Contractors who reline sewers and water mains must prove the new lining before the pipe goes back into service. They need a tethered, six-wheeled pipe inspection crawler. It drives in from a manhole and shows the pipe ahead and behind on video. It carries the client's ring-laser profiling head, 24 mm in diameter, at the middle of the bore, and logs how far along the pipe each profile was taken. The crew knows the bore before the crawler goes down.

Pipes are wet and gritty, with some standing water. A crawler that sticks means digging up a street, so nothing on it may anchor it in the pipe. With its power lost it must still come back on the tether. Crews own the cable reel already, and the crawler must work from it.

| Item | Target or limit |
|---|---|
| Volume | 60 a year |
| Direct cost | at most €9,000 each |
| Lined bore | 600 to 800 mm, laser at the pipe's centre |
| Access | 600 mm round manhole, lowered on end; chamber 1.2 m long |
| Mass | 26 kg without payload |
| Payload | 4 kg on top |
| Speed | at least 0.3 m/s |
| Pull | climb 15° with payload while dragging 80 N of tether |
| Distance log | free of driving-wheel slip, over the whole bore range, while profiling |
| Supply | 48 V nominal, 210 W at the crawler |
| Reel | 56 V, 5.5 A at most |
| Tether | 9 mm, 120 m, 1.4 Ω per 100 m there and back |
| Tether pull | 1,500 N |
| Sealing | IP68 (1 m, 1 h); electronics enclosures hold 0.5 bar of dry gas |

## Design

**What the pipe asks of the drive**

My running mass estimate is 28.8 kg, so I size the drive for 32.8 kg laden and not for the 30 kg that the brief implies. On 15° the weight pulls back with 32.8 × 9.81 × sin 15° = 83 N. With 80 N of tether, the wheels must push 163 N.

**Standing in a round bore**

Four pneumatic tyres, 230 × 76 mm on a 294 mm track, stand on the end axles. The axles are 150 mm apart. Six such tyres would overlap at that pitch; clearing them needs more than 230 mm, which adds over 160 mm to the wheelbase. Six 134 mm wheels alone would leave 13 mm under the hull. So every axle gets a small ribbed wheel, and the end axles carry the tyres outside it on extension hubs. The middle wheels hang 48 mm above a flat floor and help over humps.

**One motor a side**

Each side needs 163 × 0.115 / 2 = 9.4 N m. A 70 W motor at 4,500 rpm gives 0.149 N m. Through a 74:1 gearhead and a 2:1 bevel pair, at 55% efficiency, that becomes 12 N m at 30 rpm: 209 N for both sides, and 0.36 m/s.

A motor for each axle would triple the motors and bridges. A chain needs tensioning inside a sealed hull. Gears of 38, 62 and 38 teeth, module 1.5, span each 75 mm half-pitch exactly, and the idlers keep all wheels of a side turning the same way. At the 15 N m peak a tooth carries 15,000 / 28.5 = 526 N. On a 10 mm face that is about 90 MPa at the root, low for case-hardened steel.

Each stub axle runs in two 6004 bearings. I estimate a static safety of at least 1.3 at peak torque, still to be tested. Each pinion has two 6804 bearings of its own, so the gearhead's shaft carries torque only.

**Keeping gas in and water out**

The hull is a tub milled from solid, 516 × 128 × 99 mm. At 60 a year a casting tool pays back slowly, and a porous casting would leak gas. Ahead of the gears its side walls are pocketed from outside, from 12 mm down to 4.5 mm: solid ones would weigh 0.35 kg more, and 0.5 bar puts only 0.05 × 74² / (2 × 4.5²) = 7 MPa into the thin part. Round the axles and idlers the walls stay whole, to hold the gears in line. At 0.5 bar the lid is pushed up by about 2.8 kN, or 116 N for each of its 24 M4 screws, which stand outside the O-ring.

At each axle two lip seals stand back to back with grease between them, one for the gas and one for the water. Seals, bearings, axle and gears form a cartridge that is built on the bench and pushed through the wall.

**Bringing the laser to the centre**

In a 600 mm bore the tyres stand about 52 mm above the invert, so the pipe's centre is 248 mm above the tyre plane. At 800 mm it is 365 mm. The folded laser sits at 230 mm.

A single swinging arm would tilt cameras and laser. Four 250 mm links form a parallelogram that keeps the platform level and lifts it by 250 × sin 60° = 217 mm. They are of 8 mm aluminium, since stainless ones would weigh 0.7 kg more; the laden platform puts at most 12,000 / 344 = 35 MPa into each lower one, at its clamp hole. A motor would add a drive, seals and cost, yet the bore is known before entry. The lift is therefore set by hand. Two gas springs give about 17 N m when it is folded, against 14 N m of platform empty and 24 N m laden. Two bolts in slotted quadrants clamp the rest.

**Platform and boom**

An open milled cradle carries the deck and a sealed box, whose front cap holds a camera and two lamps. The rear camera stands on the lid behind the lift.

The laser rides ahead on a 14 mm stainless tube. A rigid boom would take every knock. This one is held on a level stop by a spring, 55 N at 24 mm = 1.3 N m against 0.56 N m of weight, and yields 30° downward.

**Counting distance without getting caught**

Motor encoders count slip as travel. A 60 mm wheel on a sprung arm runs along the crown instead, on an encoder of 1,000 pulses: 0.19 mm a pulse. When the crawler backs out this arm leads, and a pipe joint could catch it. The encoder's foot is therefore held by one nylon M5 screw, which parts at about 115 N on the wheel, below the drive's 209 N. The encoder then hangs on a wire.

**Tether and wiring**

The braid is potted in a cone inside a barrel, behind a knuckle that swings up 90°. At 1,500 N the four M3 barrel screws see 1,500 / 4 / 5.03 = 75 MPa, and the 10 mm pin 10 MPa in double shear. A coiled lead bypasses the knuckle, so no conductor takes the pull.

Motors (168 W), box (34 W) and hull electronics (about 5 W) draw 207 W. Over 120 m, 210 W takes 4.3 A and leaves 49 V. The platform's cable is clipped along a link with a bight round each pivot, so the lift does not change its length.

**How the pieces are made**

- Hull, lid, bulkhead, cradle, deck, caps, links, blocks and clamps: 6061 milled, with inside corners that suit a cutter.
- Seal carriers, wheel cores, hubs and rims: 6061 turned.
- Lift bracket, tray and measuring arm: 5052 laser-cut and, where needed, bent; bezels: flat stainless.
- Axles: stainless 420, turned, with hardened and ground seal lands. Gears: 16MnCr5, hobbed and case-hardened.
- Box shell: a 6063 extrusion, since one section gives walls, screw corners and tray slots.
- Boom tube sawn, its stay bent and welded in. Pins, idler shafts and acetal parts turned; springs coiled.
- Treads moulded onto their cores; cable trough printed in PA12.

Gearmotors, bevel gears, bearings, seals, gas springs, tyres, cameras, encoder and connectors are bought.

**Order of assembly and service**

Idlers go in first, then the bulkhead with both motors, the six cartridges and the cable trough. The lid is plugged in while raised, then closed and gas-tested. Bracket and stops follow, then the platform. It is clamped at its upper stop to fit the gas springs, because only there do they stand at free length. Arm, boom, tether end and wheels come last. A worn seal means changing one cartridge, drawn out sideways once its wheel and any tyre in the way are off, with the lid left shut.

**Check against the brief**

- Volume: met; the only tools to pay off are the box's extrusion die and the moulds for the two kinds of tread.
- Cost: not costed; made and bought parts have to be priced against the €9,000 before release. Hand-set lift, two motors, milled hull and bought drive parts serve it.
- Bore and centring: met; the laser travels from 230 to 446 mm, and 248 to 365 mm is needed.
- Access: met. The section, 370 × 347 mm, has a 507 mm diagonal; length is 1,077 mm to the end of the tether sheath. While it is tipped level it spans at most √(1,077² + 347²) = 1,132 mm of the chamber's 1,200 mm. It goes down in a sling round the hull.
- Mass: missed, at an estimated 28.8 kg, even with aluminium links and pocketed hull side walls. Whether the buyer accepts the 2.8 kg above the limit is a question to him, to be settled before release.
- Payload: 4 kg is in the loads of the drive and the lift; to be tested.
- Speed: met, 0.36 m/s on a flat floor and about 0.34 m/s in a pipe, where the tyres roll on their shoulders.
- Pull: to be tested. The drive's 209 N against 163 N leaves 46 N for rolling and seal drag, and the tyres need a grip of 163 / 311 = 0.52 on wet lining.
- Distance log: missed. The wheel reaches the crown only up to about 700 mm, and from 600 mm only with the laser above centre. Centred profiles rely on the reel and motor encoders. No crawler may ship until the wheel runs on the invert instead, 35 to 52 mm below the tyres over the whole range however the lift is set, on a sprung arm at the hull's front end that trails when the crawler backs out. Its folding and break-away on the way in have to be worked out, and its grip in wet grit tested.
- Supply: to be measured, 207 W at rated torque by estimate. Both motors at their current limit would take it to about 246 W for up to 10 s, so the controller caps them together at 210 − 39 = 171 W. That clears rated torque by only 3 W, so the 39 W of the electronics has to be confirmed.
- Reel: met, 4.3 A at 210 W; without the controller's cap it would be 2 × 2.2 + 0.8 = 5.2 A at most.
- Tether pull: to be tested, for the potting; the barrel screws and the knuckle pin carry it.
- Sealing and gas: to be tested.
- Video both ways: met while the tether trails level, with the coiled lead at the edge of the rear picture; a knuckle swung upright stands in front of the rear camera.
- Not anchoring: the arm should fold at steps up to about 17 mm, if set at 25° or less. Above that the foot breaks away; to be tested.
- Return without power: the gear train can be pulled backward, against shorted windings; to be tested.

Also open: there is no holding brake, so whether it creeps down a 15° pipe against its shorted windings has to be tested. Nose down, laden and with a slack tether, I expect it to tip at about 25°; a tilt test must confirm that, and the manual must then give the steepest descent. It displaces about 25 litres, so fully under water it loses 245 N of its 283 N weight and most of its grip. It is for shallow water; the manual must say how deep, from a pull test in water. The model still has the measuring wheel on the crown, and no depth limit is set yet.

design.py (build123d, millimetres) builds the pieces and their assembly, and ends with product, the parts list, where each made piece names the folder of its shop programs. Its other words: bodies: what moves as one, the first standing still; joins: how the copies of a body hold; joints: a tree, each at 0 in the pose drawn; stops: copies that meet at the end of a range; loops: pins that close a linkage; couples: gears, screws, belts and cables; rolls: how it runs on the floor; springs: their two ends; cables: drawn only; order: each copy with the way it comes from, and how far; show: about six seconds of the product at work; along: threaded on before the wire is fixed; yearly: how many are made in a year; spec: the ratings, loads, sizes and flows of such a product; drives: what moves each axis; tools: tool points with their payload. Part 1 of 4:

FILE: design.py
"""Tethered six-wheeled pipe crawler with a lift, an electronics box, a sensor boom and a measuring wheel.

x runs along the axles, y forward, z up; the origin lies on the floor under the middle axle.
"""

import math
from functools import cache

from build123d import *


RIGHT, LEFT, FORWARD, BACK, UP, DOWN = (1, 0, 0), (-1, 0, 0), (0, 1, 0), (0, -1, 0), (0, 0, 1), (0, 0, -1)
SIDES = (1, -1)
ON_BASE = (Align.CENTER, Align.CENTER, Align.MIN)
HANGING = (Align.CENTER, Align.CENTER, Align.MAX)
PITCH = {3: 0.5, 4: 0.7, 5: 0.8, 6: 1, 8: 1.25}
TAP_DRILL = {3: 2.5, 4: 3.3, 5: 4.2, 6: 5, 8: 6.8}
CLEARANCE = {3: 3.4, 4: 4.5, 5: 5.5, 6: 6.6, 8: 9}
LEAD_IN, EDGE_BREAK = 0.5, 0.3
PIN_D, PIN_GROOVE_D, CLIP_PLAY, CLIP_SLOT, PIN_END = 8, 6, 0.4, 0.8, 3  # DIN 6799 on the pins
RUNNING = 0.04  # comes off a pin that turns
SLIP = 0.03  # comes off a spigot
RING_SEAT, RING_DEEP = 5.4, 1.55  # the seat of a 2 mm O-ring under a flange: wider than the spigot, and deep


def sind(angle):
    return math.sin(math.radians(angle))


def cosd(angle):
    return math.cos(math.radians(angle))


def circle_of(diameter, count, start=45):
    return [(diameter / 2 * cosd(start + 360 * k / count), diameter / 2 * sind(start + 360 * k / count)) for k in range(count)]


# Running gear
TYRE_D, TYRE_W, TRACK, TYRE_BLOCKS = 230, 76, 294, 54
TYRE_GROOVES, TYRE_GROOVE_W = (9, 25), 2.2
AXLE_Z, AXLE_PITCH = TYRE_D / 2, 150
AXLES = (AXLE_PITCH, 0, -AXLE_PITCH)
IDLERS = (AXLE_PITCH / 2, -AXLE_PITCH / 2)
WHEEL_X, WHEEL_W, WHEEL_D, WHEEL_TIP_D, WHEEL_BAND, WHEEL_RIBS, WHEEL_GROOVE = 67.5, 32, 134, 112, 6, 26, 6
CORE_D, CORE_RECESS_D, CORE_RECESS, CORE_SEAT, CORE_L = 98, 86, 29, 31, 35.5
HUB_D, HUB_BORE, HUB_PILOT, WHEEL_PLAY = 50, 18, 24, 0.15
HUB_HOLES = circle_of(36, 4)
RIM_D, RIM_FLANGE_D, RIM_HALF_W, RIM_WALL, RIM_WEB = 101.6, 120, 28, 2.5, 3.5  # 4 inch rim
VALVE_R, VALVE_L, VALVE_NOTCH, RIM_HOLES = 35, 33, 10, circle_of(80, 4)
HUB_X = WHEEL_X + CORE_L
CORE_BOSS_D = HUB_D + 2 * (CORE_L - WHEEL_W)
HUB_L = TRACK / 2 - RIM_WEB - HUB_X

# Hull and lid; heights count from the axles
HULL_HALF, HULL_REAR, HULL_FRONT, HULL_CORNER = 64, -192, 324, 8
HULL_LOW, HULL_TOP, HULL_CHAMFER = -54, 45, 5
WELL_HALF, WELL_REAR, WELL_FRONT, WELL_FLOOR, WELL_CORNER = 52, -185, 316, -49.5, 10.5
BOSS_HALF, BOSS_FRONT = 25, -168  # takes the clevis screws
SIDE_POCKET, SIDE_POCKET_DEEP = [(196, -44), (312, -44), (312, 30), (196, 30)], 7.5  # lightens the walls ahead of the gears
CORD, GROOVE_W, GROOVE_DEEP, GROOVE_OUT = 2.5, 3.3, 1.9, 2.9
LID_T, LID_RECESS, LID_PAD_HALF, LID_PAD_FRONT = 12, 8.5, 34, -90
LID_TOP = AXLE_Z + HULL_TOP + LID_T
LID_HOLES = [(side * 60, -183 + 45.4 * k) for side in SIDES for k in range(12)]
UPLINK_AT, UPLINK_PLUG_L, FILL_AT = (0, -115), 48, (0, HULL_REAR, -32)
TETHER_SOCKET_AT, PLUG_ELBOW = (22, -156), (24, 20)

# Axle cartridges, by their distance from the centre plane; each goes through the wall with its gears on
AXLE_D, JOURNAL_D, JOURNAL_X, LAND_D = 15, 20.01, 51.5, 25  # k6 for ISO 15 bearings 6004 and 6804
AXLE_FLANGE_D, AXLE_FLANGE_T, AXLE_PILOT_L, AXLE_SHORT = 48, 6.5, 8.5, 0.3
BEARING_BORE, BEARING_D, BEARING_W, BEARING_GAP, SPACER_D = 20, 42, 12, 4, 23.5
SEAL_W, LABYRINTH = 5, 0.5  # DIN 3760 type A
LAND_NOSE_D, LAND_CONE_L = 22.5, 2.8  # the lead-in of DIN 3760, 24 degrees
SUPPORT_BORE, SUPPORT_T, HUB_WASHER_T = 30, 2.5, 1.6  # a DIN 988 ring keeps the inner lip off the cone; ISO 7089
CARRIER_SPIGOT, CARRIER_X, CARRIER_FLANGE_D, CARRIER_FLANGE_T, CARRIER_NOSE_D, CARRIER_SHOULDER_D = 61, 51, 82, 4, 50, 36
CARRIER_HOLES, END_FLOAT = circle_of(74, 4), 0.1
OUTER_BEARING_X = CARRIER_X + BEARING_W + BEARING_GAP
LAND_X = OUTER_BEARING_X + BEARING_W
SEAL_X = LAND_X + SUPPORT_T
WHEEL_SEAT_X = WHEEL_X + CORE_SEAT
AXLE_FLANGE_X = WHEEL_SEAT_X - AXLE_FLANGE_T
KEY_W, KEY_DEEP, KEYWAY_TO, KEY_L, LONG_KEY_L, KEY_TO = 5, 3, 9.8, 10, 22, 50.6  # DIN 6885
END_WASHER_D, END_WASHER_T = 22, 2  # ISO 7094

# Gear train, greased for life
MODULE, AXLE_TEETH, IDLER_TEETH, BACKLASH = 1.5, 38, 62, 0.1
GEAR_X, GEAR_W, GEAR_HUB_D = 40, 10, 24
GEAR_L = CARRIER_X - GEAR_X
IDLER_SHAFT_D, IDLER_BEARING_D, IDLER_BEARING_W, IDLER_SEAT_D = 12, 28, 8, 27.98  # bearing 6001, N7
IDLER_HOLES, IDLER_HOLE_D = circle_of(59, 8, 0), 17
STUB_D, STUB_END, STUB_FLANGE_D, STUB_FLANGE_T, STUB_HOLES = 16, 36, 38, 2.5, circle_of(29, 2, 0)
CLIP_GROOVE_D, CLIP_D, CLIP_T = 8, 16, 1  # DIN 6799
CLIP_GROOVE = (GEAR_X - END_FLOAT - CLIP_T - 0.05, GEAR_X - END_FLOAT)
BEVEL_TEETH, PINION_TEETH, BEVEL_FACE, BEVEL_NOSE = 32, 16, 8, 7
PINION_COLLAR_D, PINION_SHOULDER, PINION_BEARING_D, PINION_BEARING_W, PINION_LIP_D = 23, 26.5, 32, 7, 28.5
PINION_BEARINGS = (PINION_SHOULDER, PINION_SHOULDER + PINION_BEARING_W + BEARING_GAP)
PINION_BACK = PINION_BEARINGS[1] + PINION_BEARING_W
MOTOR_X, MOTOR_D, MOTOR_L, MOTOR_PILOT, MOTOR_SHAFT = 21.5, 42, 116, 25, 10
MOTOR_KEY_W, MOTOR_KEY_L, MOTOR_KEY_TO = 3, 12, 6.2  # DIN 6885
MOTOR_HOLES = circle_of(35, 4)
BULKHEAD_T, BULKHEAD_HALF, BULKHEAD_HALF_H, SADDLE_HALF, EAR_T, EAR_L = 19, 39.5, 28, 30, 16, 40
PLATE_T, PLATE_HALF = 4, 42.5
PLATE_HOLES, PLATE_DOWELS = [(side * 8, up * 22) for side in SIDES for up in SIDES], [(side * 33, -22) for side in SIDES]
BULKHEAD_Y = AXLE_PITCH + PINION_BACK
MOTOR_FACE_Y = BULKHEAD_Y + PLATE_T
LEDGE_X, LEDGE_Y, LEDGE_Z = 43.5, (188, 236), 22
EAR_HOLE_X, DOWEL_SEAT_D, DOWEL_HOLE_D, DOWEL_L = 47.7, 2.97, 3.03, 12
EAR_HOLES, EAR_DOWELS = [(side * EAR_HOLE_X, y) for side in SIDES for y in (-1, 35)], [(side * EAR_HOLE_X, 17) for side in SIDES]
BEVEL_X = MOTOR_X + BEVEL_NOSE

# The trough between the gear trains; heights count from the axles
TROUGH_REAR, TROUGH_FRONT, TROUGH_WALL, TROUGH_SLOT = -122, 122, 2, (20, -37)
TROUGH_HALF, TROUGH_WAIST, TROUGH_TOP_HALF, TROUGH_TOP, SHELF_Z = 32, 12, 38, 44, 26.5
TROUGH_HOLES, TROUGH_PAD_D, TROUGH_Z = [(0, -90), (0, 90)], 14, WELL_FLOOR + 8

# Under the lid
DRIVE_BOARD, DRIVE_BOARD_Y, BOARD_T, PLUG_H, STANDOFF_L = (68, 160), -20, 1.6, 8, 8
DRIVE_BOARD_HOLES = [(side * 29, y) for side in SIDES for y in (-75, -5, 75)]
DRIVE_PLUGS = {"tether": (0, -67), "uplink": (-20, -55), "modem": (0, 51), "right motor": (-17, 47), "left motor": (17, 47), "camera": (-5, -46), "lamp": (-5, -54)}
MODEM_Y, MODEM_HOLES = 100, [(0, -28), (0, 28)]
DRIVE_BOARD_Z = AXLE_Z + HULL_TOP - STANDOFF_L

# Lift
LINK_L, LINK_H, LINK_T, LIFT_RANGE = 250, 17, 8, 60
LOWER_PIVOT, UPPER_PIVOT = (-108, 203), (-148, 233)
CHEEK_X, CHEEK_T, CHEEK_BEND, CHEEK_REAR = 57, 5, 6.5, -174
CLAMP_R, CLAMP_SLOT, CLAMP_NECK, CLAMP_BORE, WAVE_T, QUADRANT_R, QUADRANT_END = 60, 9, 8.5, 8.1, 0.5, 72, 70  # for a DIN 603 bolt M8
NECK_PLAY = math.floor(math.degrees(math.asin(CLAMP_SLOT / CLAMP_NECK / math.sqrt(2))) - 45)
BUSH_BORE, BUSH_D, BUSH_L, BUSH_FLANGE, PIVOT_HOLE = 8, 10, 10, 1, 6.1
BUSH_PRESS, BUSH_OVER, BUSH_SHORT = 0.05, 0.12, 0.2  # pressed into H7, the bore closes to 8.06 (E10); length h13
LINK_X = CHEEK_X + BUSH_FLANGE
CROSS_BAR_AT, CROSS_BAR_D = 135, 12
# Two gas springs of 170 N, 200 N when the lift is folded, give 17 N m there; the platform weighs 14 N m empty and 24 laden
STRUT_FOOT, STRUT_SHUT, STRUT_STROKE, STRUT_D, STRUT_ROD_D, BALL_D, STUD_H = (-135, 192), 135.5, 60, 15, 6, 10, 15
# At the lift's upper stop their studs stand one free length apart, so that they go on and come off without load.
STRUT_ALONG, STRUT_ACROSS, _ = (Vector(STRUT_FOOT) - Vector(UPPER_PIVOT)).rotate(Axis.Z, -LIFT_RANGE)
STRUT_R = round(STRUT_ALONG + math.sqrt((STRUT_SHUT + STRUT_STROKE) ** 2 - STRUT_ACROSS ** 2), 1)
STRUT_HEAD = (UPPER_PIVOT[0] + STRUT_R, UPPER_PIVOT[1])
STUD_X = CHEEK_X - CHEEK_T
STRUT_X = STUD_X - STUD_H
BRACKET_HOLES = [(side * 24, y) for side in SIDES for y in (-122, -52)]
STOP_HOLES, STOP_D, STOP_BORE, STOP_SEAT = [(side * 24, 293.5) for side in SIDES], 20, 10, 13

# The open cradle between the links, from its rear lower edge
CRADLE_Y, CRADLE_Z, CRADLE_L, CRADLE_H, CRADLE_HALF = 40, 194, 260, 72, CHEEK_X
CRADLE_WALL, CRADLE_END, CRADLE_CORNER, CRADLE_INNER_CORNER = 4, 13, 4, 8.5
CRADLE_NECKS = [(54, 110, 40), (165, 177, 45)]  # from, to, half width
CRADLE_HOLES = [(side * 51, 7 + 82 * k) for side in SIDES for k in range(4)]
CRADLE_PIVOTS = [(y + LINK_L - CRADLE_Y, z - CRADLE_Z) for y, z in (LOWER_PIVOT, UPPER_PIVOT)]

# Clips lead the black cable from the deck along the right upper link to the lift bracket
UPLINK_D, P_CLIP_T, P_CLIP_W, P_CLIP_REACH, P_CLIP_SPACER = 5, 1, 9, 12.5, 8
P_CLIP_RISE = P_CLIP_T + UPLINK_D / 2
DECK_CLIP, CRADLE_CLIP, LINK_CLIPS, CHEEK_CLIP = (25, -15), (66, 261), (200, 125, 50), (-165, 233)

# The rear camera's housing on the tail of the lid, from its rear lower edge
HOUSING_AT, HOUSING_HALF, HOUSING_L, HOUSING_H = (-13, -190), 20, 46, 74
HOUSING_END, HOUSING_NECK, HOUSING_FOOT, HOUSING_CORNER, HOUSING_BLEND = 13, 11, 10, 4, 8.5
HOUSING_HOLES = [(side * 16, y) for side in SIDES for y in (21, 41)]
DUCT_Y, DUCT_D, DUCT_BORE, DUCT_COLLAR_D, DUCT_COLLAR_T, DUCT_LOW, DUCT_HIGH = 32, 22, 16, 25, 1.3, 6, 7
DUCT_RINGS, DUCT_GROOVE_D, DUCT_GROOVE_W, DUCT_LEAD_IN = (2.2, 9.7), 19.6, 2, 1  # O-rings 19 x 1.5
RISER_D, PORT_DEEP = 14, 41

# Ports for cameras and lamps
PORT_X, REAR_PORT_X = (-32, 0, 32), (-16, 16)
FRONT_PORT_Z, ISLAND_LOW = 14, -6  # in the front cap of the box, from its middle: the camera looks over the boom
WINDOW_D, WINDOW_T, WINDOW_SEAT, OPTIC_D, OPTIC_SEAT, OPTIC_TAIL_D = 26, 3, 4.6, 20, 11, 16
CAMERA_TAIL, LAMP_TAIL = 18, 6
BEZEL_W, BEZEL_T, BEZEL_END, BEZEL_SCREW = 37, 2, 20, (13, 14)

# Deck and box
DECK_T, DECK_HALF, DECK_REAR, DECK_BEVEL = 6, 59, -21, (9, 17)
DECK_Z = CRADLE_Z + CRADLE_H
DECK_TOP = DECK_Z + DECK_T
BOX_HOLES, DECK_LUG = [(side * 63.5, y) for side in SIDES for y in (90, 272)], 6
LANYARD_AT = (0, 19)
BOX_Y, BOX_H, SHELL_L, SHELL_HALF = 181, 75, 236, 74
SHELL_WALL, SHELL_ROOF, SHELL_CORNER = 3, 4, 15
BOX_Z = DECK_TOP + BOX_H / 2
PANEL_HALF, PANEL_DROP, RAIL_FROM, RAIL_TO, RAIL_GROOVE = 60, 1.5, 63, 70, 3.5
CORNER_X, CORNER_Z, CORNER_HOLE = 57, 25.5, (68.5, 31)
CORNER_HOLES = [(side * CORNER_HOLE[0], up * CORNER_HOLE[1]) for side in SIDES for up in SIDES]
CAP_HALF, CAP_T, CAP_WALL, CAP_NOTCH, CAP_NOTCH_X, CAP_BAND = 76, 18, 4, 6.5, 63.5, 9
BOX_CORD, BOX_GROOVE_W, BOX_GROOVE_DEEP, BOX_GROOVE_OUT, BOX_GROOVE_CORNER = 2, 2.7, 1.5, 1.5, 14.5
BUTTON_D, BUTTON_SEAT_D, BUTTON_SEAT_DEEP = 12, 14.7, 0.75  # O-ring 12 x 1
CAP_IN = SHELL_L / 2
PLUG_X, PLUG_Z, PLUG_L, BUTTON_Z, GLAND_AT = 28, 2.5, 70, 19, (14, -17)
BOX_VALVE_AT = (30, GLAND_AT[1])  # on the front cap
PATCH, PATCH_AT, DOT_D, DOT_AT = (50, 46), (34, 270), 10, (-41, 279)
TRAY_T, TRAY_SLOT, TRAY_SLOT_X, TRAY_POST = 2, 2.4, 64, 8
SENSOR_BOARD, SENSOR_BOARD_Y, COMPUTER, COMPUTER_Y = (100, 84), -66, (56, 85), 65
SENSOR_BOARD_HOLES = [(side * 45, end * 37) for side in SIDES for end in SIDES]
COMPUTER_HOLES = [(side * 24, end * 38) for side in SIDES for end in SIDES]
SENSOR_PLUGS = {"uplink": (27, -35), "button": (0, -37), "encoder": (-31, -37), "computer": (-29, 36), "sensor": (31, 37)}
OPTIC_PLUGS = {x: (9 * (k - 1), 37) for k, x in enumerate(PORT_X)}
TRAY_HOLES = [(x, y + SENSOR_BOARD_Y) for x, y in SENSOR_BOARD_HOLES] + [(x, y + COMPUTER_Y) for x, y in COMPUTER_HOLES]
TRAY_Z = BOX_Z - CORNER_Z
TRAY_POST_TOP = TRAY_Z + TRAY_POST

# Measuring arm, from its pin
ARM_PIVOT, ARM_TILT, ARM_RANGE = (0, -31, DECK_TOP + 9), 8, 45
ARM_HALF, ARM_T, ARM_BEND, ARM_TOP, ARM_LOW, ARM_FRONT, ARM_REAR = 47.5, 2, 2, 10.5, -12, 13, -143
ARM_NOTCH_HALF, ARM_NOTCH_REAR = 20, -10.5
ARM_TAB_HALF, ARM_TAB_Y, ARM_TAB_LOW, ARM_RELIEF = 38, -140, -16, (2, 2.5)
TAB_SCREWS = [(-33, -2), (24, -2)]
STOW_D, STOW_L, STOW_AT, STOW_RING_R, PARK_AT, LEASH_AT, LEASH_HOLE = 6, 18, (-20, -5), 9, (-110, -5), (-65, -8), 2.5
BLOCK_REAR, BLOCK_FRONT, BLOCK_TOP, TONGUE_HALF, BLOCK_LEDGE = 17.2, 33, 10, 12, (43, 10.5)
FRAME_HALF, FRAME_REAR, FRAME_BAR, FRAME_EAR, FRAME_NOSE = 45, -40, 13, 7, 7
BLOCK_HOLES, BLOCK_DOTS, BLOCK_DOT_D = [(side * 34, 25) for side in SIDES], [(0, 21), (0, 27)], 2
ARM_STOP_Z = (ARM_TOP - ARM_T) * cosd(ARM_TILT + ARM_RANGE) - ARM_FRONT * sind(ARM_TILT + ARM_RANGE)
COIL_WIRE, COIL_R, COIL_PITCH, COIL_TURNS, COIL_X, COIL_LEGS, ARBOR_D = 2.2, 7, 2.4, 8, 17, (25, 25), 10.8
COIL_WRAP = 360 * COIL_TURNS - ARM_TILT - math.degrees((ARM_TOP - ARM_T - COIL_R - COIL_WIRE / 2) / COIL_LEGS[1])
ENCODER_AT, ENCODER_D, ENCODER_L, ENCODER_FACE_X, ENCODER_SHAFT = (-176.5, -5), 38, 33, -35.5, 6
ENCODER_CAP_D, ENCODER_CAP_L = 36, 10
RING_X, RING_W, RING_D, FOOT_W, FOOT_H, FOOT_L, FOOT_ROUND = -20, 14, 44, 28, 18, 12, 7
ENCODER_OUTLET = (0, cosd(50), -sind(50))
RING_SLIT, RING_SCREW_Z, RING_LUG = 3.2, -26.5, (18, 31)
RING_SLOTS, RING_SLOT_L, RING_SLOT_W = (9, 12, 15), 6, 1.6
# The foot is a break-away. Its one nylon screw parts at 780 N, which is 115 N on a wheel that has caught on a step: less than the
# drive pulls, and half of what bends the encoder's shaft. The foot then tips off its dowel, and hangs on a wire
FOOT_SCREW_X, FOOT_DOWEL_X, FOOT_DOWEL_L = 5, 21, 8
ODOMETER_X, ODOMETER_D, ODOMETER_W, ODOMETER_CORE_D, ODOMETER_BOSS, ODOMETER_DISH = -38, 60, 12, 48, (23, 10), 7
DUST_CAP_AT = (42, -32)

# Boom, from its pivot
BOOM_PIVOT, BOOM_RANGE = (0, 347, 254), 30  # its spring holds it up on a level stop, and it yields downward
BOOM_D, BOOM_WALL, BOOM_FROM, BOOM_TO = 14, 2, 12, 279
ROOT_HALF, ROOT_REAR, ROOT_FRONT, ROOT_LUG, ROOT_SLIT, ROOT_SCREW = 9, -7.5, 40, (22, -17), 2.7, (31, -12.5)
TAIL_L, TAIL_HALF = 22, 4.5
FORK_REAR = CRADLE_Y + CRADLE_L - BOOM_PIVOT[1]
FORK_H, FORK_EAR, FORK_HOLE_X, FORK_FOOT, FORK_BACK, FORK_POCKET = 28, 16, 41, 10, 12, 25
FORK_GAP = ROOT_HALF + BUSH_FLANGE + END_FLOAT
SPRING_X, SPRING_Z, POST_Y, EYE_Y, BOOM_SPRING_D, BOOM_SPRING_WIRE = 27, 24, -24, 70, 12, 1.7
POST_D, EYE_R, TURNBUCKLE_L = 5, 4.5, 42
BOOM_SPRING_L = EYE_Y - EYE_R - POST_Y - POST_D / 2
STAY_Y, STAY_D, STAY_BEND = 161, 6, 9
STAY_PATH = [(-BOOM_D / 2, STAY_Y, 0), (14, STAY_Y, 0), (SPRING_X, 126, SPRING_Z), (SPRING_X, EYE_Y + TURNBUCKLE_L - 9, SPRING_Z)]
HOLDER_Y, HOLDER_L, HOLDER_D, HOLDER_SCREW_Y, POD_D, POD_DROP, POD_L, SENSOR_D = 259, 26, 18, 10, 31, 24, 39, 24
SLEEVE_L, ROOT_SLEEVE_L, SENSOR_PLUG_X, SENSOR_PLUG_L = 50, 30, 7, 44
BAND_L, BAND_WALL, MIRROR_D, MIRROR_T = 10, 2, 16, 3  # the laser's ring leaves ahead of the holder

# Tether end, from the knuckle pin
KNUCKLE, KNUCKLE_RANGE, KNUCKLE_PIN_D, KNUCKLE_BUSH_D, KNUCKLE_BUSH_L = (0, -226, AXLE_Z + 15), 90, 10, 12, 15
CLEVIS_HALF, CLEVIS_H, CLEVIS_EAR, CLEVIS_SEAT, LOCK_X = 25, 54, 16, 10, -17
LOCK_GROOVE, LOCK_GROOVE_D = (LOCK_X - 3, LOCK_X + 3), 8
CLEVIS_BASE = HULL_REAR - KNUCKLE[1]
CLEVIS_HOLES = [(side * 16, up * 20) for side in SIDES for up in SIDES]
TONGUE_W, TONGUE_R, TONGUE_STEP, TONGUE_RISE = 16, 12, -28, 13.5
FLANGE_Y, FLANGE_T, BARREL_D, BARREL_L, LEAD_Y = -57, 6, 32, 31, -46
BARREL_BORE, BARREL_PILOT, ANCHOR_L, BARREL_WEB = 20, 3, 15, 4
BARREL_HOLES = [(side * 13 * cosd(25), up * 13 * sind(25)) for side in SIDES for up in SIDES]
TETHER_D, LEAD_D, SHEATH_D, SHEATH_L = 9, 6, 15, 125
GUARD_D, GUARD_WIRE, GUARD_PITCH, GUARD_TURNS = 21, 2, 8.5, 10.25
BARREL_Y = FLANGE_Y - FLANGE_T
GUARD_SEAT = BARREL_PILOT + ANCHOR_L + BARREL_WEB


# ---------------------------------------------------------------- features

def facing(point, way, across=None):
    """A place whose z points along way."""
    return Plane(origin=tuple(point), z_dir=tuple(way), x_dir=across).location


def level(points, z):
    return [(x, y, z) for x, y in points]


def holes(points, way, d, depth):
    """Flat holes into the face that looks along way."""
    with Locations(*[facing(point, way) for point in points]):
        Cylinder(d / 2, depth, align=HANGING, mode=Mode.SUBTRACT)


def tapped(points, way, d, depth):
    """Blind threads, drilled two pitches deeper."""
    holes(points, way, d, depth)
    holes(points, way, TAP_DRILL[d], depth + 2 * PITCH[d])


def sunk(points, way, d, by=LEAD_IN):
    """A countersink of 90 degrees at the mouths of holes."""
    with Locations(*[facing(point, way) for point in points]):
        Cone(d / 2 - 0.1, d / 2 + by, by + 0.1, align=HANGING, mode=Mode.SUBTRACT)


def disc(d, z0, z1, mode=Mode.ADD):
    with Locations((0, 0, min(z0, z1))):
        Cylinder(d / 2, abs(z1 - z0), align=ON_BASE, mode=mode)


def block(x, y, z, mode=Mode.ADD):
    with Locations((min(x), min(y), min(z))):
        Box(abs(x[1] - x[0]), abs(y[1] - y[0]), abs(z[1] - z[0]), align=Align.MIN, mode=mode)


def panel(half, y0, y1, radius=0, mode=Mode.ADD):
    """A rectangle in a sketch, symmetric about its y axis."""
    with Locations((0, (y0 + y1) / 2)):
        if radius:
            RectangleRounded(2 * half, y1 - y0, radius, mode=mode)
        else:
            Rectangle(2 * half, y1 - y0, mode=mode)


def mirrored(points):
    """A closed outline from its right half."""
    return [*points, *[(-x, y) for x, y in reversed(points)]]


def outline(points, plane=Plane.XY, rounds=()):
    """A sketch through points; rounds pairs a radius with the corners that take it."""
    with BuildSketch() as sketch:
        with BuildLine():
            Polyline(*points, close=True)
        make_face()
        for radius, corners in rounds:
            fillet([v for v in sketch.vertices() if any(math.dist((v.X, v.Y), c) < 0.01 for c in corners)], radius)
    return plane * sketch.sketch


def prism(sketch, length, way=UP, mode=Mode.ADD):
    extrude(sketch, length, dir=way, mode=mode)


def rims(part, *circles):
    """The round edges about z that are given as (diameter, z)."""
    return [e for e in part.edges().filter_by(GeomType.CIRCLE)
            if any(abs(2 * e.radius - d) < 0.002 and (e.arc_center - Vector(0, 0, z)).length < 0.002 for d, z in circles)]


def hexagon(flats, z0, z1, mode=Mode.ADD):
    prism(outline(circle_of(flats / cosd(30), 6, 0), Plane.XY.offset(min(z0, z1))), abs(z1 - z0), mode=mode)


def flutes(d, count, width, z0, z1):
    with Locations(*level(circle_of(d, count, 0), min(z0, z1))):
        Cylinder(width / 2, abs(z1 - z0), align=ON_BASE, mode=Mode.SUBTRACT)


def make_ring(bore, d, length, edge=0):
    with BuildPart() as ring:
        disc(d, 0, length)
        disc(bore, 0, length, Mode.SUBTRACT)
        if edge:
            chamfer(ring.edges().filter_by(GeomType.CIRCLE), edge)
    return ring.part


def involute(teeth, radius, backlash):
    """Half the angle that a tooth takes at a radius."""
    base = MODULE * teeth / 2 * cosd(20)
    roll = math.acos(min(base / radius, 1))
    return (math.pi / 2 - backlash / MODULE) / teeth + math.tan(math.radians(20)) - math.radians(20) - math.tan(roll) + roll


def spur_outline(teeth):
    pitch = MODULE * teeth / 2
    root, foot, tip = pitch - 1.25 * MODULE, pitch - MODULE, pitch + MODULE
    step = 2 * math.pi / teeth

    def at(radius, angle):
        return radius * math.cos(angle), radius * math.sin(angle)

    edges = []
    for k in range(teeth):
        rise, fall = ([at(r, k * step + way * involute(teeth, r, BACKLASH)) for r in (foot, pitch, tip)] for way in (-1, 1))
        next_foot = at(foot, (k + 1) * step - involute(teeth, foot, BACKLASH))
        floor = [at(root, (k + 0.5) * step + way * 0.2 * MODULE / root) for way in (-1, 1)]
        edges += [Edge.make_three_point_arc(*rise), Edge.make_three_point_arc(rise[2], at(tip, k * step), fall[2]),
                  Edge.make_three_point_arc(*fall[::-1]), Edge.make_line(fall[0], floor[0]), Edge.make_line(*floor), Edge.make_line(floor[1], next_foot)]
    return Face(Wire(edges))


def keyway(z0, z1):
    block((0, KEYWAY_TO), (-KEY_W / 2, KEY_W / 2), (z0, z1), Mode.SUBTRACT)


# ---------------------------------------------------------------- hull

def well_outline(out=0):
    with BuildSketch() as sketch:
        panel(WELL_HALF + out, WELL_REAR - out, WELL_FRONT + out, WELL_CORNER + out)
    return sketch.sketch


def hull_outline():
    with BuildSketch() as sketch:
        panel(HULL_HALF, HULL_REAR, HULL_FRONT, HULL_CORNER)
    return sketch.sketch


def make_hull():
    """A tub milled from solid; its origin is the middle axle."""
    with BuildPart() as hull:
        prism(Pos(0, 0, HULL_LOW) * hull_outline(), HULL_TOP - HULL_LOW)
        chamfer(hull.edges().group_by(Axis.Z)[0], HULL_CHAMFER)
        for floor, neck in ((WELL_FLOOR, LEDGE_X), (LEDGE_Z, WELL_HALF)):
            with BuildSketch(Plane.XY.offset(floor)):
                panel(WELL_HALF, BOSS_FRONT, LEDGE_Y[0], WELL_CORNER)
                panel(WELL_HALF, LEDGE_Y[1], WELL_FRONT, WELL_CORNER)
                panel(neck, AXLE_PITCH, WELL_FRONT - 2 * WELL_CORNER)
                with Locations(*[(side * (WELL_HALF + BOSS_HALF) / 2, 0) for side in SIDES]):
                    panel((WELL_HALF - BOSS_HALF) / 2, WELL_REAR, 0, WELL_CORNER)
            extrude(amount=HULL_TOP - floor, mode=Mode.SUBTRACT)
        with Locations(*TROUGH_HOLES):
            disc(TROUGH_PAD_D, WELL_FLOOR, TROUGH_Z)
        tapped(level(TROUGH_HOLES, TROUGH_Z), UP, 4, 7.5)
        groove = well_outline(GROOVE_OUT + GROOVE_W / 2) - well_outline(GROOVE_OUT - GROOVE_W / 2)
        prism(Pos(0, 0, HULL_TOP) * groove, GROOVE_DEEP, DOWN, Mode.SUBTRACT)
        tapped(level(LID_HOLES, HULL_TOP), UP, 4, 9.5)
        tapped([(x, BULKHEAD_Y + y, LEDGE_Z) for x, y in EAR_HOLES], UP, 4, 10.5)
        for d, depth in ((DOWEL_SEAT_D, 6), (2.8, 6.5)):
            holes([(x, BULKHEAD_Y + y, LEDGE_Z) for x, y in EAR_DOWELS], UP, d, depth)
        for side in SIDES:
            way, x = (side, 0, 0), side * HULL_HALF
            prism(outline(SIDE_POCKET, Plane.YZ.offset(x), [(6, SIDE_POCKET)]), SIDE_POCKET_DEEP, (-side, 0, 0), Mode.SUBTRACT)
            for stations, d, pattern in ((AXLES, CARRIER_SPIGOT, CARRIER_HOLES), (IDLERS, STUB_D, STUB_HOLES)):
                holes([(x, y, 0) for y in stations], way, d, HULL_HALF - GEAR_X - GEAR_W)
                holes([(x, y, 0) for y in stations], way, d + RING_SEAT, RING_DEEP)
                sunk([(x - side * RING_DEEP, y, 0) for y in stations], way, d, 0.3)
                tapped([(x, y + b, a) for y in stations for a, b in pattern], way, 4, 7.2)
        tapped([(x, HULL_REAR, KNUCKLE[2] - AXLE_Z + z) for x, z in CLEVIS_HOLES], BACK, 6, 12)
        holes([FILL_AT], BACK, 10, 11)  # M10 x 1
        holes([FILL_AT], BACK, 9, BOSS_FRONT - HULL_REAR)
    return hull.part


STANDOFF_HOLES = [(x, y + DRIVE_BOARD_Y) for x, y in DRIVE_BOARD_HOLES]
MODEM_PADS = [(x, y + MODEM_Y) for x, y in MODEM_HOLES]
HOUSING_PADS = [(x + HOUSING_AT[0], y + HOUSING_AT[1]) for x, y in HOUSING_HOLES]
DUCT_AT = (HOUSING_AT[0], HOUSING_AT[1] + DUCT_Y)


def make_lid():
    """Hollowed from below, with a pad under each blind thread, and a long one under the sockets and the rear camera."""
    channel = (WELL_HALF - LID_PAD_HALF) / 2
    with BuildPart() as lid:
        prism(hull_outline(), LID_T)
        chamfer(lid.edges().group_by(Axis.Z)[-1], EDGE_BREAK)
        with BuildSketch():
            panel(WELL_HALF, LID_PAD_FRONT, WELL_FRONT, WELL_CORNER)
            with Locations(*[(side * (WELL_HALF - channel), 0) for side in SIDES]):
                panel(channel, WELL_REAR + 3, 0, 6.5)
            for places, d in ((BRACKET_HOLES + STOP_HOLES, 13), (STANDOFF_HOLES + MODEM_PADS, 9)):
                with Locations(*places):
                    Circle(d / 2, mode=Mode.SUBTRACT)
        extrude(amount=LID_RECESS, mode=Mode.SUBTRACT)
        holes(level(LID_HOLES, LID_T), UP, CLEARANCE[4], LID_T)
        holes(level([TETHER_SOCKET_AT, UPLINK_AT], LID_T), UP, 16, LID_T)  # M16 x 1.5
        holes([(*DUCT_AT, LID_T)], UP, DUCT_D, LID_T)
        holes([(*DUCT_AT, LID_T)], UP, DUCT_COLLAR_D + 0.2, DUCT_COLLAR_T)
        sunk([(*DUCT_AT, LID_T - DUCT_COLLAR_T)], UP, DUCT_D)
        tapped(level(HOUSING_PADS, LID_T), UP, 4, 7.5)
        tapped(level(BRACKET_HOLES + STOP_HOLES, LID_T), UP, 5, 8.2)
        tapped(level(STANDOFF_HOLES + MODEM_PADS, 0), DOWN, 3, 7.5)
    return lid.part


def on_plate(points, y=0):
    return [(x, y, z) for x, z in points]


MOTOR_AXES = [(side * MOTOR_X, 0) for side in SIDES]
MOTOR_SCREWS = [(axis + x, z) for axis, _ in MOTOR_AXES for x, z in MOTOR_HOLES]


def make_bulkhead():
    """Holds the bearings of both pinions and hangs on the ledges of the hull; its origin lies in the face for the motor plate."""
    ear, top = WELL_HALF - 0.2, LEDGE_Z + EAR_T
    edge = [(BULKHEAD_HALF, -BULKHEAD_HALF_H), (BULKHEAD_HALF, LEDGE_Z), (ear, LEDGE_Z), (ear, top), (SADDLE_HALF, top), (SADDLE_HALF, BULKHEAD_HALF_H)]
    with BuildPart() as bulkhead:
        prism(outline(mirrored(edge), Plane.XZ, [(3.2, mirrored(edge[:2] + edge[4:5])), (6.5, mirrored(edge[5:]))]), BULKHEAD_T, BACK)
        for side in SIDES:
            block((side * LEDGE_X, side * ear), (0, EAR_L), (LEDGE_Z, top))
        holes(on_plate(MOTOR_AXES), FORWARD, PINION_LIP_D, BULKHEAD_T)
        holes(on_plate(MOTOR_AXES), FORWARD, PINION_BEARING_D, PINION_BACK - PINION_SHOULDER + END_FLOAT)
        sunk(on_plate(MOTOR_AXES), FORWARD, PINION_BEARING_D)
        tapped(on_plate(PLATE_HOLES), FORWARD, 4, 9.5)
        for d, extra in ((DOWEL_SEAT_D, 1), (2.8, 1.5)):
            holes(on_plate(PLATE_DOWELS), FORWARD, d, DOWEL_L - PLATE_T + extra)
        holes(level(EAR_HOLES, top), UP, CLEARANCE[4], EAR_T)
        holes(level(EAR_DOWELS, top), UP, DOWEL_HOLE_D, EAR_T)
    return bulkhead.part


def make_motor_plate():
    """Carries both gearmotors, and takes the thrust of the pinions from the outer rings of their bearings."""
    with BuildPart() as plate:
        with BuildSketch(Plane.XZ):
            RectangleRounded(2 * PLATE_HALF, 2 * BULKHEAD_HALF_H, 6)
        extrude(amount=-PLATE_T)
        holes(on_plate(MOTOR_AXES), BACK, MOTOR_PILOT, PLATE_T)
        sunk(on_plate(MOTOR_AXES, PLATE_T), FORWARD, MOTOR_PILOT)
        holes(on_plate(MOTOR_SCREWS + PLATE_HOLES), BACK, CLEARANCE[4], PLATE_T)
        sunk(on_plate(MOTOR_SCREWS), BACK, CLEARANCE[4], 2.3)
        holes(on_plate(PLATE_DOWELS), BACK, DOWEL_HOLE_D, PLATE_T)
    return plate.part


def trough_section(inset=0):
    """Narrow between the ends of the shafts, wide round the drive board."""
    low, high = TROUGH_HALF - inset, TROUGH_TOP_HALF - inset
    waist = TROUGH_WAIST + inset * math.tan(math.radians(22.5))
    edge = [(low, TROUGH_Z + inset), (low, waist), (high, waist + high - low), (high, TROUGH_TOP)]
    return outline(mirrored(edge), Plane.XZ, [(6 - inset, mirrored(edge[:1]))])


def make_cable_trough():
    """Parts the drive board and the slack of its cables from the gears; a shelf leads the motor cables over the bevel gears."""
    end, (slot_half, slot_low) = BULKHEAD_Y - BULKHEAD_T - 1, TROUGH_SLOT
    inner = TROUGH_TOP_HALF - TROUGH_WALL
    with BuildPart() as trough:
        prism(Pos(0, TROUGH_REAR) * trough_section(), TROUGH_FRONT - TROUGH_REAR, FORWARD)
        block((-TROUGH_TOP_HALF, TROUGH_TOP_HALF), (TROUGH_FRONT, end), (SHELF_Z, TROUGH_TOP))
        prism(Pos(0, TROUGH_REAR + TROUGH_WALL) * trough_section(TROUGH_WALL), TROUGH_FRONT - TROUGH_REAR - 2 * TROUGH_WALL, FORWARD, Mode.SUBTRACT)
        block((-inner, inner), (0, end), (SHELF_Z + TROUGH_WALL, TROUGH_TOP), Mode.SUBTRACT)
        with BuildSketch(Plane.XZ):
            panel(slot_half, slot_low, 2 * TROUGH_TOP, 8)
        extrude(amount=-TROUGH_REAR, mode=Mode.SUBTRACT)
        holes(level(TROUGH_HOLES, TROUGH_Z + TROUGH_WALL), UP, CLEARANCE[4], TROUGH_WALL)
    return trough.part


# ---------------------------------------------------------------- axles and gears; z runs outward, from the centre plane

def make_seal_carrier():
    """A bearing seat on each side of a shoulder; the outer one goes on as the seat of the seals."""
    flange, nose, spigot = HULL_HALF + CARRIER_FLANGE_T, AXLE_FLANGE_X - LABYRINTH, CARRIER_SPIGOT - SLIP
    with BuildPart() as carrier:
        disc(spigot, CARRIER_X, HULL_HALF)
        disc(CARRIER_FLANGE_D, HULL_HALF, flange)
        disc(CARRIER_NOSE_D, flange, nose)
        disc(CARRIER_SHOULDER_D, CARRIER_X, nose, Mode.SUBTRACT)
        disc(BEARING_D, CARRIER_X, CARRIER_X + BEARING_W + END_FLOAT, Mode.SUBTRACT)
        disc(BEARING_D, OUTER_BEARING_X, nose, Mode.SUBTRACT)
        chamfer(rims(carrier, (spigot, CARRIER_X), (BEARING_D, CARRIER_X), (BEARING_D, nose), (CARRIER_FLANGE_D, flange), (CARRIER_NOSE_D, nose)), LEAD_IN)
        holes(level(CARRIER_HOLES, flange), UP, CLEARANCE[4], CARRIER_FLANGE_T)
    return carrier.part


def key_outline(length):
    with BuildSketch(Plane.YZ.offset(AXLE_D / 2 - KEY_DEEP)) as sketch:
        with Locations((0, KEY_TO - length / 2)):
            SlotOverall(length, KEY_W, rotation=90)
    return sketch.sketch


def stub_axle(washer):
    """Gear seat with an open keyway, journal, hardened seal land with a lead-in cone, and a flange with a pilot for the wheel. The end screw clamps gears and bearings to the land."""
    end, tip, seat, pilot = washer + AXLE_SHORT, WHEEL_SEAT_X + AXLE_PILOT_L, AXLE_D - 0.02, HUB_BORE - WHEEL_PLAY
    with BuildPart() as axle:
        disc(seat, end, JOURNAL_X)
        disc(JOURNAL_D, JOURNAL_X, LAND_X)
        with Locations((0, 0, LAND_X)):
            Cone(LAND_NOSE_D / 2, LAND_D / 2, LAND_CONE_L, align=ON_BASE)
        disc(LAND_D, LAND_X + LAND_CONE_L, AXLE_FLANGE_X)
        disc(AXLE_FLANGE_D, AXLE_FLANGE_X, WHEEL_SEAT_X)
        disc(pilot, WHEEL_SEAT_X, tip)
        chamfer(rims(axle, (seat, end), (JOURNAL_D, JOURNAL_X), (AXLE_FLANGE_D, AXLE_FLANGE_X), (AXLE_FLANGE_D, WHEEL_SEAT_X), (pilot, tip)), LEAD_IN)
        prism(key_outline(KEY_TO), KEY_W, RIGHT, Mode.SUBTRACT)
        tapped([(0, 0, end)], DOWN, 6, 11.5)
        holes(level(HUB_HOLES, WHEEL_SEAT_X), UP, 6, AXLE_FLANGE_T)  # M6
    return axle.part


def make_axle():
    return stub_axle(GEAR_X)


def make_drive_axle():
    return stub_axle(BEVEL_X)


def make_bearing_spacer():
    return make_ring(BEARING_BORE + 0.1, SPACER_D, BEARING_GAP, 0.3)


def make_axle_gear():
    """Its hub bears on the inner ring of the bearing."""
    with BuildPart() as gear:
        prism(spur_outline(AXLE_TEETH), GEAR_W)
        disc(GEAR_HUB_D, GEAR_W, GEAR_L)
        disc(AXLE_D, 0, GEAR_L, Mode.SUBTRACT)
        chamfer(rims(gear, (AXLE_D, 0), (AXLE_D, GEAR_L)), LEAD_IN)
        keyway(0, GEAR_L)
    return gear.part


def make_idler():
    with BuildPart() as gear:
        prism(spur_outline(IDLER_TEETH), GEAR_W)
        disc(IDLER_BEARING_D - 4, 0, GEAR_W, Mode.SUBTRACT)
        disc(IDLER_SEAT_D, 0, IDLER_BEARING_W, Mode.SUBTRACT)
        chamfer(rims(gear, (IDLER_SEAT_D, 0)), LEAD_IN)
        holes(level(IDLER_HOLES, GEAR_W), UP, IDLER_HOLE_D, GEAR_W)
    return gear.part


def make_idler_shaft():
    """A stub that is screwed to the wall from outside, over an O-ring."""
    d, spigot, shoulder, face = IDLER_SHAFT_D - 0.02, STUB_D - SLIP, GEAR_X + IDLER_BEARING_W, HULL_HALF + STUB_FLANGE_T
    with BuildPart() as shaft:
        disc(d, STUB_END, shoulder)
        disc(spigot, shoulder, HULL_HALF)
        disc(STUB_FLANGE_D, HULL_HALF, face)
        chamfer(rims(shaft, (d, STUB_END), (spigot, shoulder), (STUB_FLANGE_D, face)), LEAD_IN)
        disc(d, *CLIP_GROOVE, Mode.SUBTRACT)
        disc(CLIP_GROOVE_D, *CLIP_GROOVE)
        holes(level(STUB_HOLES, face), UP, CLEARANCE[4], STUB_FLANGE_T)
    return shaft.part


# ---------------------------------------------------------------- wheels

def make_wheel_core():
    """A cup that reaches over the seal carrier, and is screwed to the flange of its axle."""
    with BuildPart() as core:
        disc(CORE_D, 0, WHEEL_W)
        with Locations((0, 0, WHEEL_W)):
            Cone(CORE_BOSS_D / 2, HUB_D / 2, CORE_L - WHEEL_W, align=ON_BASE)
        disc(CORE_RECESS_D, 0, CORE_RECESS, Mode.SUBTRACT)
        disc(AXLE_FLANGE_D + 1, CORE_RECESS, CORE_SEAT, Mode.SUBTRACT)
        disc(HUB_BORE, CORE_SEAT, CORE_L, Mode.SUBTRACT)
        chamfer(rims(core, (CORE_RECESS_D, 0), (HUB_BORE, CORE_SEAT)), 0.3)
        holes(level(HUB_HOLES, CORE_L), UP, CLEARANCE[6], CORE_L - CORE_SEAT)
    return core.part


def make_wheel_tread():
    """Ribbed rubber, tapered to sit in the curve of a small pipe."""
    core, band, tip = CORE_D / 2, WHEEL_D / 2, WHEEL_TIP_D / 2
    floor = [(band - 6.5, WHEEL_BAND), (band + 1, WHEEL_BAND), (band + 1, WHEEL_W), (tip - 4, WHEEL_W)]
    with BuildPart() as tread:
        with BuildSketch(Plane.XZ):
            with BuildLine():
                Polyline((tip - 1, WHEEL_W), (core, WHEEL_W), (core, 0), (band, 0), (band, WHEEL_BAND - 1), (band - 1, WHEEL_BAND + 1))
                RadiusArc((band - 1, WHEEL_BAND + 1), (tip - 1, WHEEL_W), -38)
            make_face()
        revolve(axis=Axis.Z)
        groove = extrude(outline(floor, Plane.XZ), WHEEL_GROOVE / 2, both=True, mode=Mode.PRIVATE)
        with PolarLocations(0, WHEEL_RIBS):
            add(groove, mode=Mode.SUBTRACT)
    return tread.part


def make_extension_hub():
    """Its bore sits on the pilot of the axle, and its spigot centres the rim."""
    pilot, outer = HUB_PILOT - SLIP, HUB_L + 2 * RIM_WEB - 1
    with BuildPart() as hub:
        disc(HUB_D, 0, HUB_L)
        disc(pilot, HUB_L, outer)
        disc(HUB_BORE, 0, outer, Mode.SUBTRACT)
        chamfer(rims(hub, (HUB_BORE, 0), (pilot, outer), (HUB_D, 0), (HUB_D, HUB_L)), LEAD_IN)
        holes(level(HUB_HOLES, HUB_L), UP, CLEARANCE[6], HUB_L)
    return hub.part


def make_rim_half():
    # Two of them, bolted back to back, make a split rim that comes off its hub with the tyre inflated
    edge, inside = RIM_HALF_W + RIM_WALL, RIM_D - 2 * RIM_WALL
    with BuildPart() as rim:
        disc(RIM_D, 0, RIM_HALF_W)
        disc(RIM_FLANGE_D, RIM_HALF_W, edge)
        disc(inside, RIM_WEB, edge, Mode.SUBTRACT)
        disc(HUB_PILOT, 0, RIM_WEB, Mode.SUBTRACT)
        chamfer(rims(rim, (RIM_D, 0), (HUB_PILOT, 0), (RIM_FLANGE_D, RIM_HALF_W), (RIM_FLANGE_D, edge), (inside, edge)), LEAD_IN)
        holes(level(HUB_HOLES, RIM_WEB), UP, CLEARANCE[6], RIM_WEB)
        holes(level(RIM_HOLES, RIM_WEB), UP, CLEARANCE[5], RIM_WEB)
        with BuildSketch():
            SlotCenterPoint((RIM_D / 2, 0), (VALVE_R, 0), VALVE_NOTCH)
        extrude(amount=RIM_WEB + 0.5, mode=Mode.SUBTRACT)
    return rim.part


def tyre_cavity(wall=0):
    """Section of the room inside the tyre."""
    seat, bead = RIM_D / 2 + wall, RIM_HALF_W - 6 - wall
    crown, shoulder = (TYRE_D / 2 - 9 - wall, 0), (TYRE_D / 2 - 14 - wall, bead)
    with BuildSketch(Plane.XZ) as sketch:
        with BuildLine():
            Polyline((61, -bead), (seat, -bead), (seat, bead), (61, bead))
            for side in SIDES:
                ThreePointArc((61, side * bead), (82, side * (TYRE_W / 2 - 6 - wall)), (shoulder[0], side * bead))
            ThreePointArc(shoulder, crown, (shoulder[0], -bead))
        make_face()
    return sketch.sketch

def make_tyre():
    """9 x 3.50-4, with five rows of blocks."""
    r, half, gap = TYRE_D / 2, TYRE_W / 2, TYRE_GROOVE_W / 2
    inner, outer = TYRE_GROOVES
    lip = RIM_FLANGE_D / 2 + 0.5

    def sipe(line, floor):
        edge = [(t - gap, z) for t, z in line] + [(t + gap, z) for t, z in reversed(line)]
        return extrude(outline(edge, Plane.YZ.offset(floor)), 8, dir=RIGHT, mode=Mode.PRIVATE)

    with BuildPart() as tyre:
        with BuildSketch(Plane.XZ):
            with BuildLine():
                Polyline((lip, -RIM_HALF_W), (RIM_D / 2, -RIM_HALF_W), (RIM_D / 2, RIM_HALF_W), (lip, RIM_HALF_W))
                for side in SIDES:
                    ThreePointArc((lip, side * RIM_HALF_W), (86, side * half), (r - 12, side * (half - 2.5)))
                    ThreePointArc((r - 12, side * (half - 2.5)), (r - 6.5, side * (half - 7)), (r - 3.5, side * outer))
                ThreePointArc((r - 3.5, outer), (r, 0), (r - 3.5, -outer))
            make_face()
            for z, floor in ((inner, r - 4), (outer, r - 7)):
                with Locations((floor + 5, z), (floor + 5, -z)):
                    Rectangle(10, TYRE_GROOVE_W, mode=Mode.SUBTRACT)
        revolve(axis=Axis.Z)
        revolve(tyre_cavity(), Axis.Z, mode=Mode.SUBTRACT)
        sipes = [sipe([(-1.2, -inner), (1.2, 0), (-1.2, inner)], r - 3.5)]
        for side in SIDES:
            sipes.append(sipe([(2, side * (inner + 0.2)), (0, side * (inner + outer) / 2), (1.5, side * outer)], r - 5.5))
            shoulder = outline([(r - 6.5, side * (outer + 0.2)), (r, side * (outer + 0.2)), (r, side * (half + 1)), (r - 21, side * (half + 1))], Plane.XZ)
            sipes.append(extrude(shoulder, gap, both=True, mode=Mode.PRIVATE))
        with PolarLocations(0, TYRE_BLOCKS):
            add(sipes, mode=Mode.SUBTRACT)
    return tyre.part


def make_inner_tube():
    """With its bent valve."""
    with BuildPart() as tube:
        revolve(tyre_cavity(), Axis.Z)
        revolve(tyre_cavity(1.2), Axis.Z, mode=Mode.SUBTRACT)
        with Locations(facing((VALVE_R - 3.5, 0, 0), RIGHT)):
            Cylinder(3.5, RIM_D / 2 - VALVE_R + 3.8, align=ON_BASE)
        with Locations((VALVE_R, 0, 0)):
            disc(6, 0, VALVE_L - 10)
            disc(8, VALVE_L - 10, VALVE_L)
    return tube.part


# ---------------------------------------------------------------- lift

def cheek_outline():
    """One side of the lift bracket above its bend, as (y, height over the lid)."""
    y, z = LOWER_PIVOT[0], LOWER_PIVOT[1] - LID_TOP
    low, high = CHEEK_T + CHEEK_BEND, UPPER_PIVOT[1] - LID_TOP + 12
    horn = (y + QUADRANT_R * cosd(QUADRANT_END), z + QUADRANT_R * sind(QUADRANT_END))
    with BuildSketch() as sketch:
        with BuildLine():
            Polyline(horn, (UPPER_PIVOT[0] + 20, high), (CHEEK_REAR, high), (CHEEK_REAR, low), (y + QUADRANT_R, low), (y + QUADRANT_R, z))
            CenterArc((y, z), QUADRANT_R, 0, QUADRANT_END)
        make_face()
        fillet([v for v in sketch.vertices() if v.Y > high - 0.1], 8)
        with BuildLine():
            arcs = [CenterArc((y, z), CLAMP_R + way * CLAMP_SLOT / 2, 0, LIFT_RANGE) for way in SIDES]
            for end, past in ((0, -CLAMP_SLOT / 2 - 0.5), (1, CLAMP_NECK / 2)):
                outer, inner, run = arcs[0] @ end, arcs[1] @ end, arcs[0] % end * past
                Polyline(outer, outer + run, inner + run, inner)
        make_face(mode=Mode.SUBTRACT)
    return sketch.sketch


def bracket_base():
    half = CHEEK_X - CHEEK_T - CHEEK_BEND
    with BuildSketch() as sketch:
        panel(half, CHEEK_REAR, LOWER_PIVOT[0] + QUADRANT_R)
        with Locations(*BRACKET_HOLES):
            Circle(CLEARANCE[5] / 2, mode=Mode.SUBTRACT)
        with Locations(UPLINK_AT):
            Circle(12, mode=Mode.SUBTRACT)
        panel(LID_PAD_HALF, HULL_REAR, HOUSING_AT[1] + HOUSING_L + 2, HOUSING_CORNER, Mode.SUBTRACT)
    return sketch.sketch


def bend_section(plane, centre, radius, thickness, quarter):
    """A quarter ring: the section of a square bend."""
    with BuildSketch(plane) as sketch:
        with Locations(centre):
            Circle(radius + thickness)
            Circle(radius, mode=Mode.SUBTRACT)
            Rectangle(radius + thickness, radius + thickness, align=[Align.MIN if q > 0 else Align.MAX for q in quarter], mode=Mode.INTERSECT)
    return sketch.sketch


def make_lift_bracket():
    """A channel with the four fixed pivots, the feet of the gas springs and two slotted quadrants."""
    outer = CHEEK_T + CHEEK_BEND
    with BuildPart() as bracket:
        prism(bracket_base(), CHEEK_T)
        for side in SIDES:
            bend = bend_section(Plane.XZ.offset(-CHEEK_REAR), (side * (CHEEK_X - outer), outer), CHEEK_BEND, CHEEK_T, (side, -1))
            prism(bend, LOWER_PIVOT[0] + QUADRANT_R - CHEEK_REAR, FORWARD)
            prism(Plane.YZ.offset(side * CHEEK_X) * cheek_outline(), CHEEK_T, (-side, 0, 0))
        holes([(CHEEK_X, y, z - LID_TOP) for y, z in (LOWER_PIVOT, UPPER_PIVOT, STRUT_FOOT)], RIGHT, PIVOT_HOLE, 2 * CHEEK_X)
        holes([(CHEEK_X, CHEEK_CLIP[0], CHEEK_CLIP[1] - LID_TOP)], RIGHT, 4, CHEEK_T)  # M4
    return bracket.part


def link_outline():
    with BuildSketch() as sketch:
        with Locations((LINK_L / 2, 0)):
            SlotCenterToCenter(LINK_L, LINK_H)
    return sketch.sketch


def plain_link():
    with BuildPart() as link:
        prism(link_outline(), LINK_T)
        holes([(0, 0, LINK_T), (LINK_L, 0, LINK_T)], UP, BUSH_D, LINK_T)
    return link.part


def make_upper_link():
    with BuildPart() as link:
        add(plain_link())
        holes([(STRUT_R, 0, LINK_T)], UP, 6, LINK_T)  # M6
        holes([(x, 0, LINK_T) for x in LINK_CLIPS], UP, 4, LINK_T)  # M4
    return link.part


def make_lower_link():
    with BuildPart() as link:
        add(plain_link())
        holes([(CLAMP_R, 0, LINK_T)], UP, CLAMP_BORE, LINK_T)
        holes([(CROSS_BAR_AT, 0, LINK_T)], UP, CLEARANCE[5], LINK_T)
    return link.part


def make_cross_bar():
    with BuildPart() as bar:
        disc(CROSS_BAR_D, -LINK_X, LINK_X)
        chamfer(bar.edges().filter_by(GeomType.CIRCLE), LEAD_IN)
        for side in SIDES:
            tapped([(0, 0, side * LINK_X)], (0, 0, side), 5, 10)
    return bar.part


def make_lift_stop():
    height = CRADLE_Z - LID_TOP
    with BuildPart() as stop:
        disc(STOP_D, 0, height)
        chamfer(stop.edges().filter_by(GeomType.CIRCLE), LEAD_IN)
        disc(CLEARANCE[5], 0, height, Mode.SUBTRACT)
        disc(STOP_BORE, STOP_SEAT, height, Mode.SUBTRACT)
    return stop.part


# ---------------------------------------------------------------- cameras

def bezel_holes(ports):
    """A pair of screws between the ports, and one beyond each end."""
    beyond, beside = BEZEL_SCREW
    return [(x, up * beside) for x in (ports[0] - beyond, *[(a + b) / 2 for a, b in zip(ports, ports[1:])], ports[-1] + beyond) for up in SIDES]


def optic_ports(face, ports, deep):
    """Stepped seats for a camera and its lamps behind their windows, and the threads for the bezel."""
    centres = [(x, 0, 0) for x in ports]
    with Locations(face):
        for d, depth in ((WINDOW_D, WINDOW_SEAT), (OPTIC_D, OPTIC_SEAT), (OPTIC_TAIL_D, deep)):
            holes(centres, UP, d, depth)
        sunk(centres, UP, WINDOW_D, 0.3)
        tapped(level(bezel_holes(ports), 0), UP, 3, 7)


HOUSING_FACE = facing((0, 0, HOUSING_H / 2), BACK, UP)


def make_camera_housing():
    """The rear camera looks out over the tether, with its lamp above it; a riser takes their leads down into the hull."""
    edge = [(HOUSING_HALF, 0), (HOUSING_HALF, HOUSING_END), (HOUSING_NECK, HOUSING_END), (HOUSING_NECK, HOUSING_L)]
    foot = [edge[0], (HOUSING_HALF, HOUSING_L)]
    with BuildPart() as housing:
        prism(outline(mirrored(foot), rounds=[(HOUSING_CORNER, mirrored(foot[1:]))]), HOUSING_FOOT)
        prism(outline(mirrored(edge), rounds=[(HOUSING_BLEND, mirrored(edge[2:3])), (HOUSING_CORNER, mirrored(edge[3:]))]), HOUSING_H)
        optic_ports(HOUSING_FACE, REAR_PORT_X, PORT_DEEP)
        holes([(0, DUCT_Y, 0)], DOWN, RISER_D, HOUSING_H / 2 + REAR_PORT_X[1])
        holes([(0, DUCT_Y, 0)], DOWN, DUCT_D, DUCT_HIGH + LEAD_IN)
        sunk([(0, DUCT_Y, 0)], DOWN, DUCT_D, DUCT_LEAD_IN)
        holes(level(HOUSING_HOLES, HOUSING_FOOT), UP, CLEARANCE[4], HOUSING_FOOT)
    return housing.part


def bezel_for(ports):
    with BuildPart() as bezel:
        with BuildSketch():
            RectangleRounded(2 * (ports[-1] + BEZEL_END), BEZEL_W, 8)
        extrude(amount=BEZEL_T)
        holes([(x, 0, BEZEL_T) for x in ports], UP, OPTIC_D, BEZEL_T)
        holes(level(bezel_holes(ports), BEZEL_T), UP, CLEARANCE[3], BEZEL_T)
    return bezel.part


def make_bezel():
    return bezel_for(PORT_X)


def make_rear_bezel():
    return bezel_for(REAR_PORT_X)


def make_duct_bush():
    """Seals by its rim in the lid and in the camera housing, however their faces lie; the housing shuts its collar in."""
    d, top = DUCT_D - 0.05, DUCT_LOW + DUCT_HIGH
    with BuildPart() as bush:
        disc(d, 0, top)
        disc(DUCT_COLLAR_D, DUCT_LOW - DUCT_COLLAR_T, DUCT_LOW - END_FLOAT)
        for z in DUCT_RINGS:
            disc(d, z - DUCT_GROOVE_W / 2, z + DUCT_GROOVE_W / 2, Mode.SUBTRACT)
            disc(DUCT_GROOVE_D, z - DUCT_GROOVE_W / 2, z + DUCT_GROOVE_W / 2)
        disc(DUCT_BORE, 0, top, Mode.SUBTRACT)
        chamfer(rims(bush, (d, 0), (d, top), (DUCT_BORE, 0), (DUCT_BORE, top)), LEAD_IN)
    return bush.part
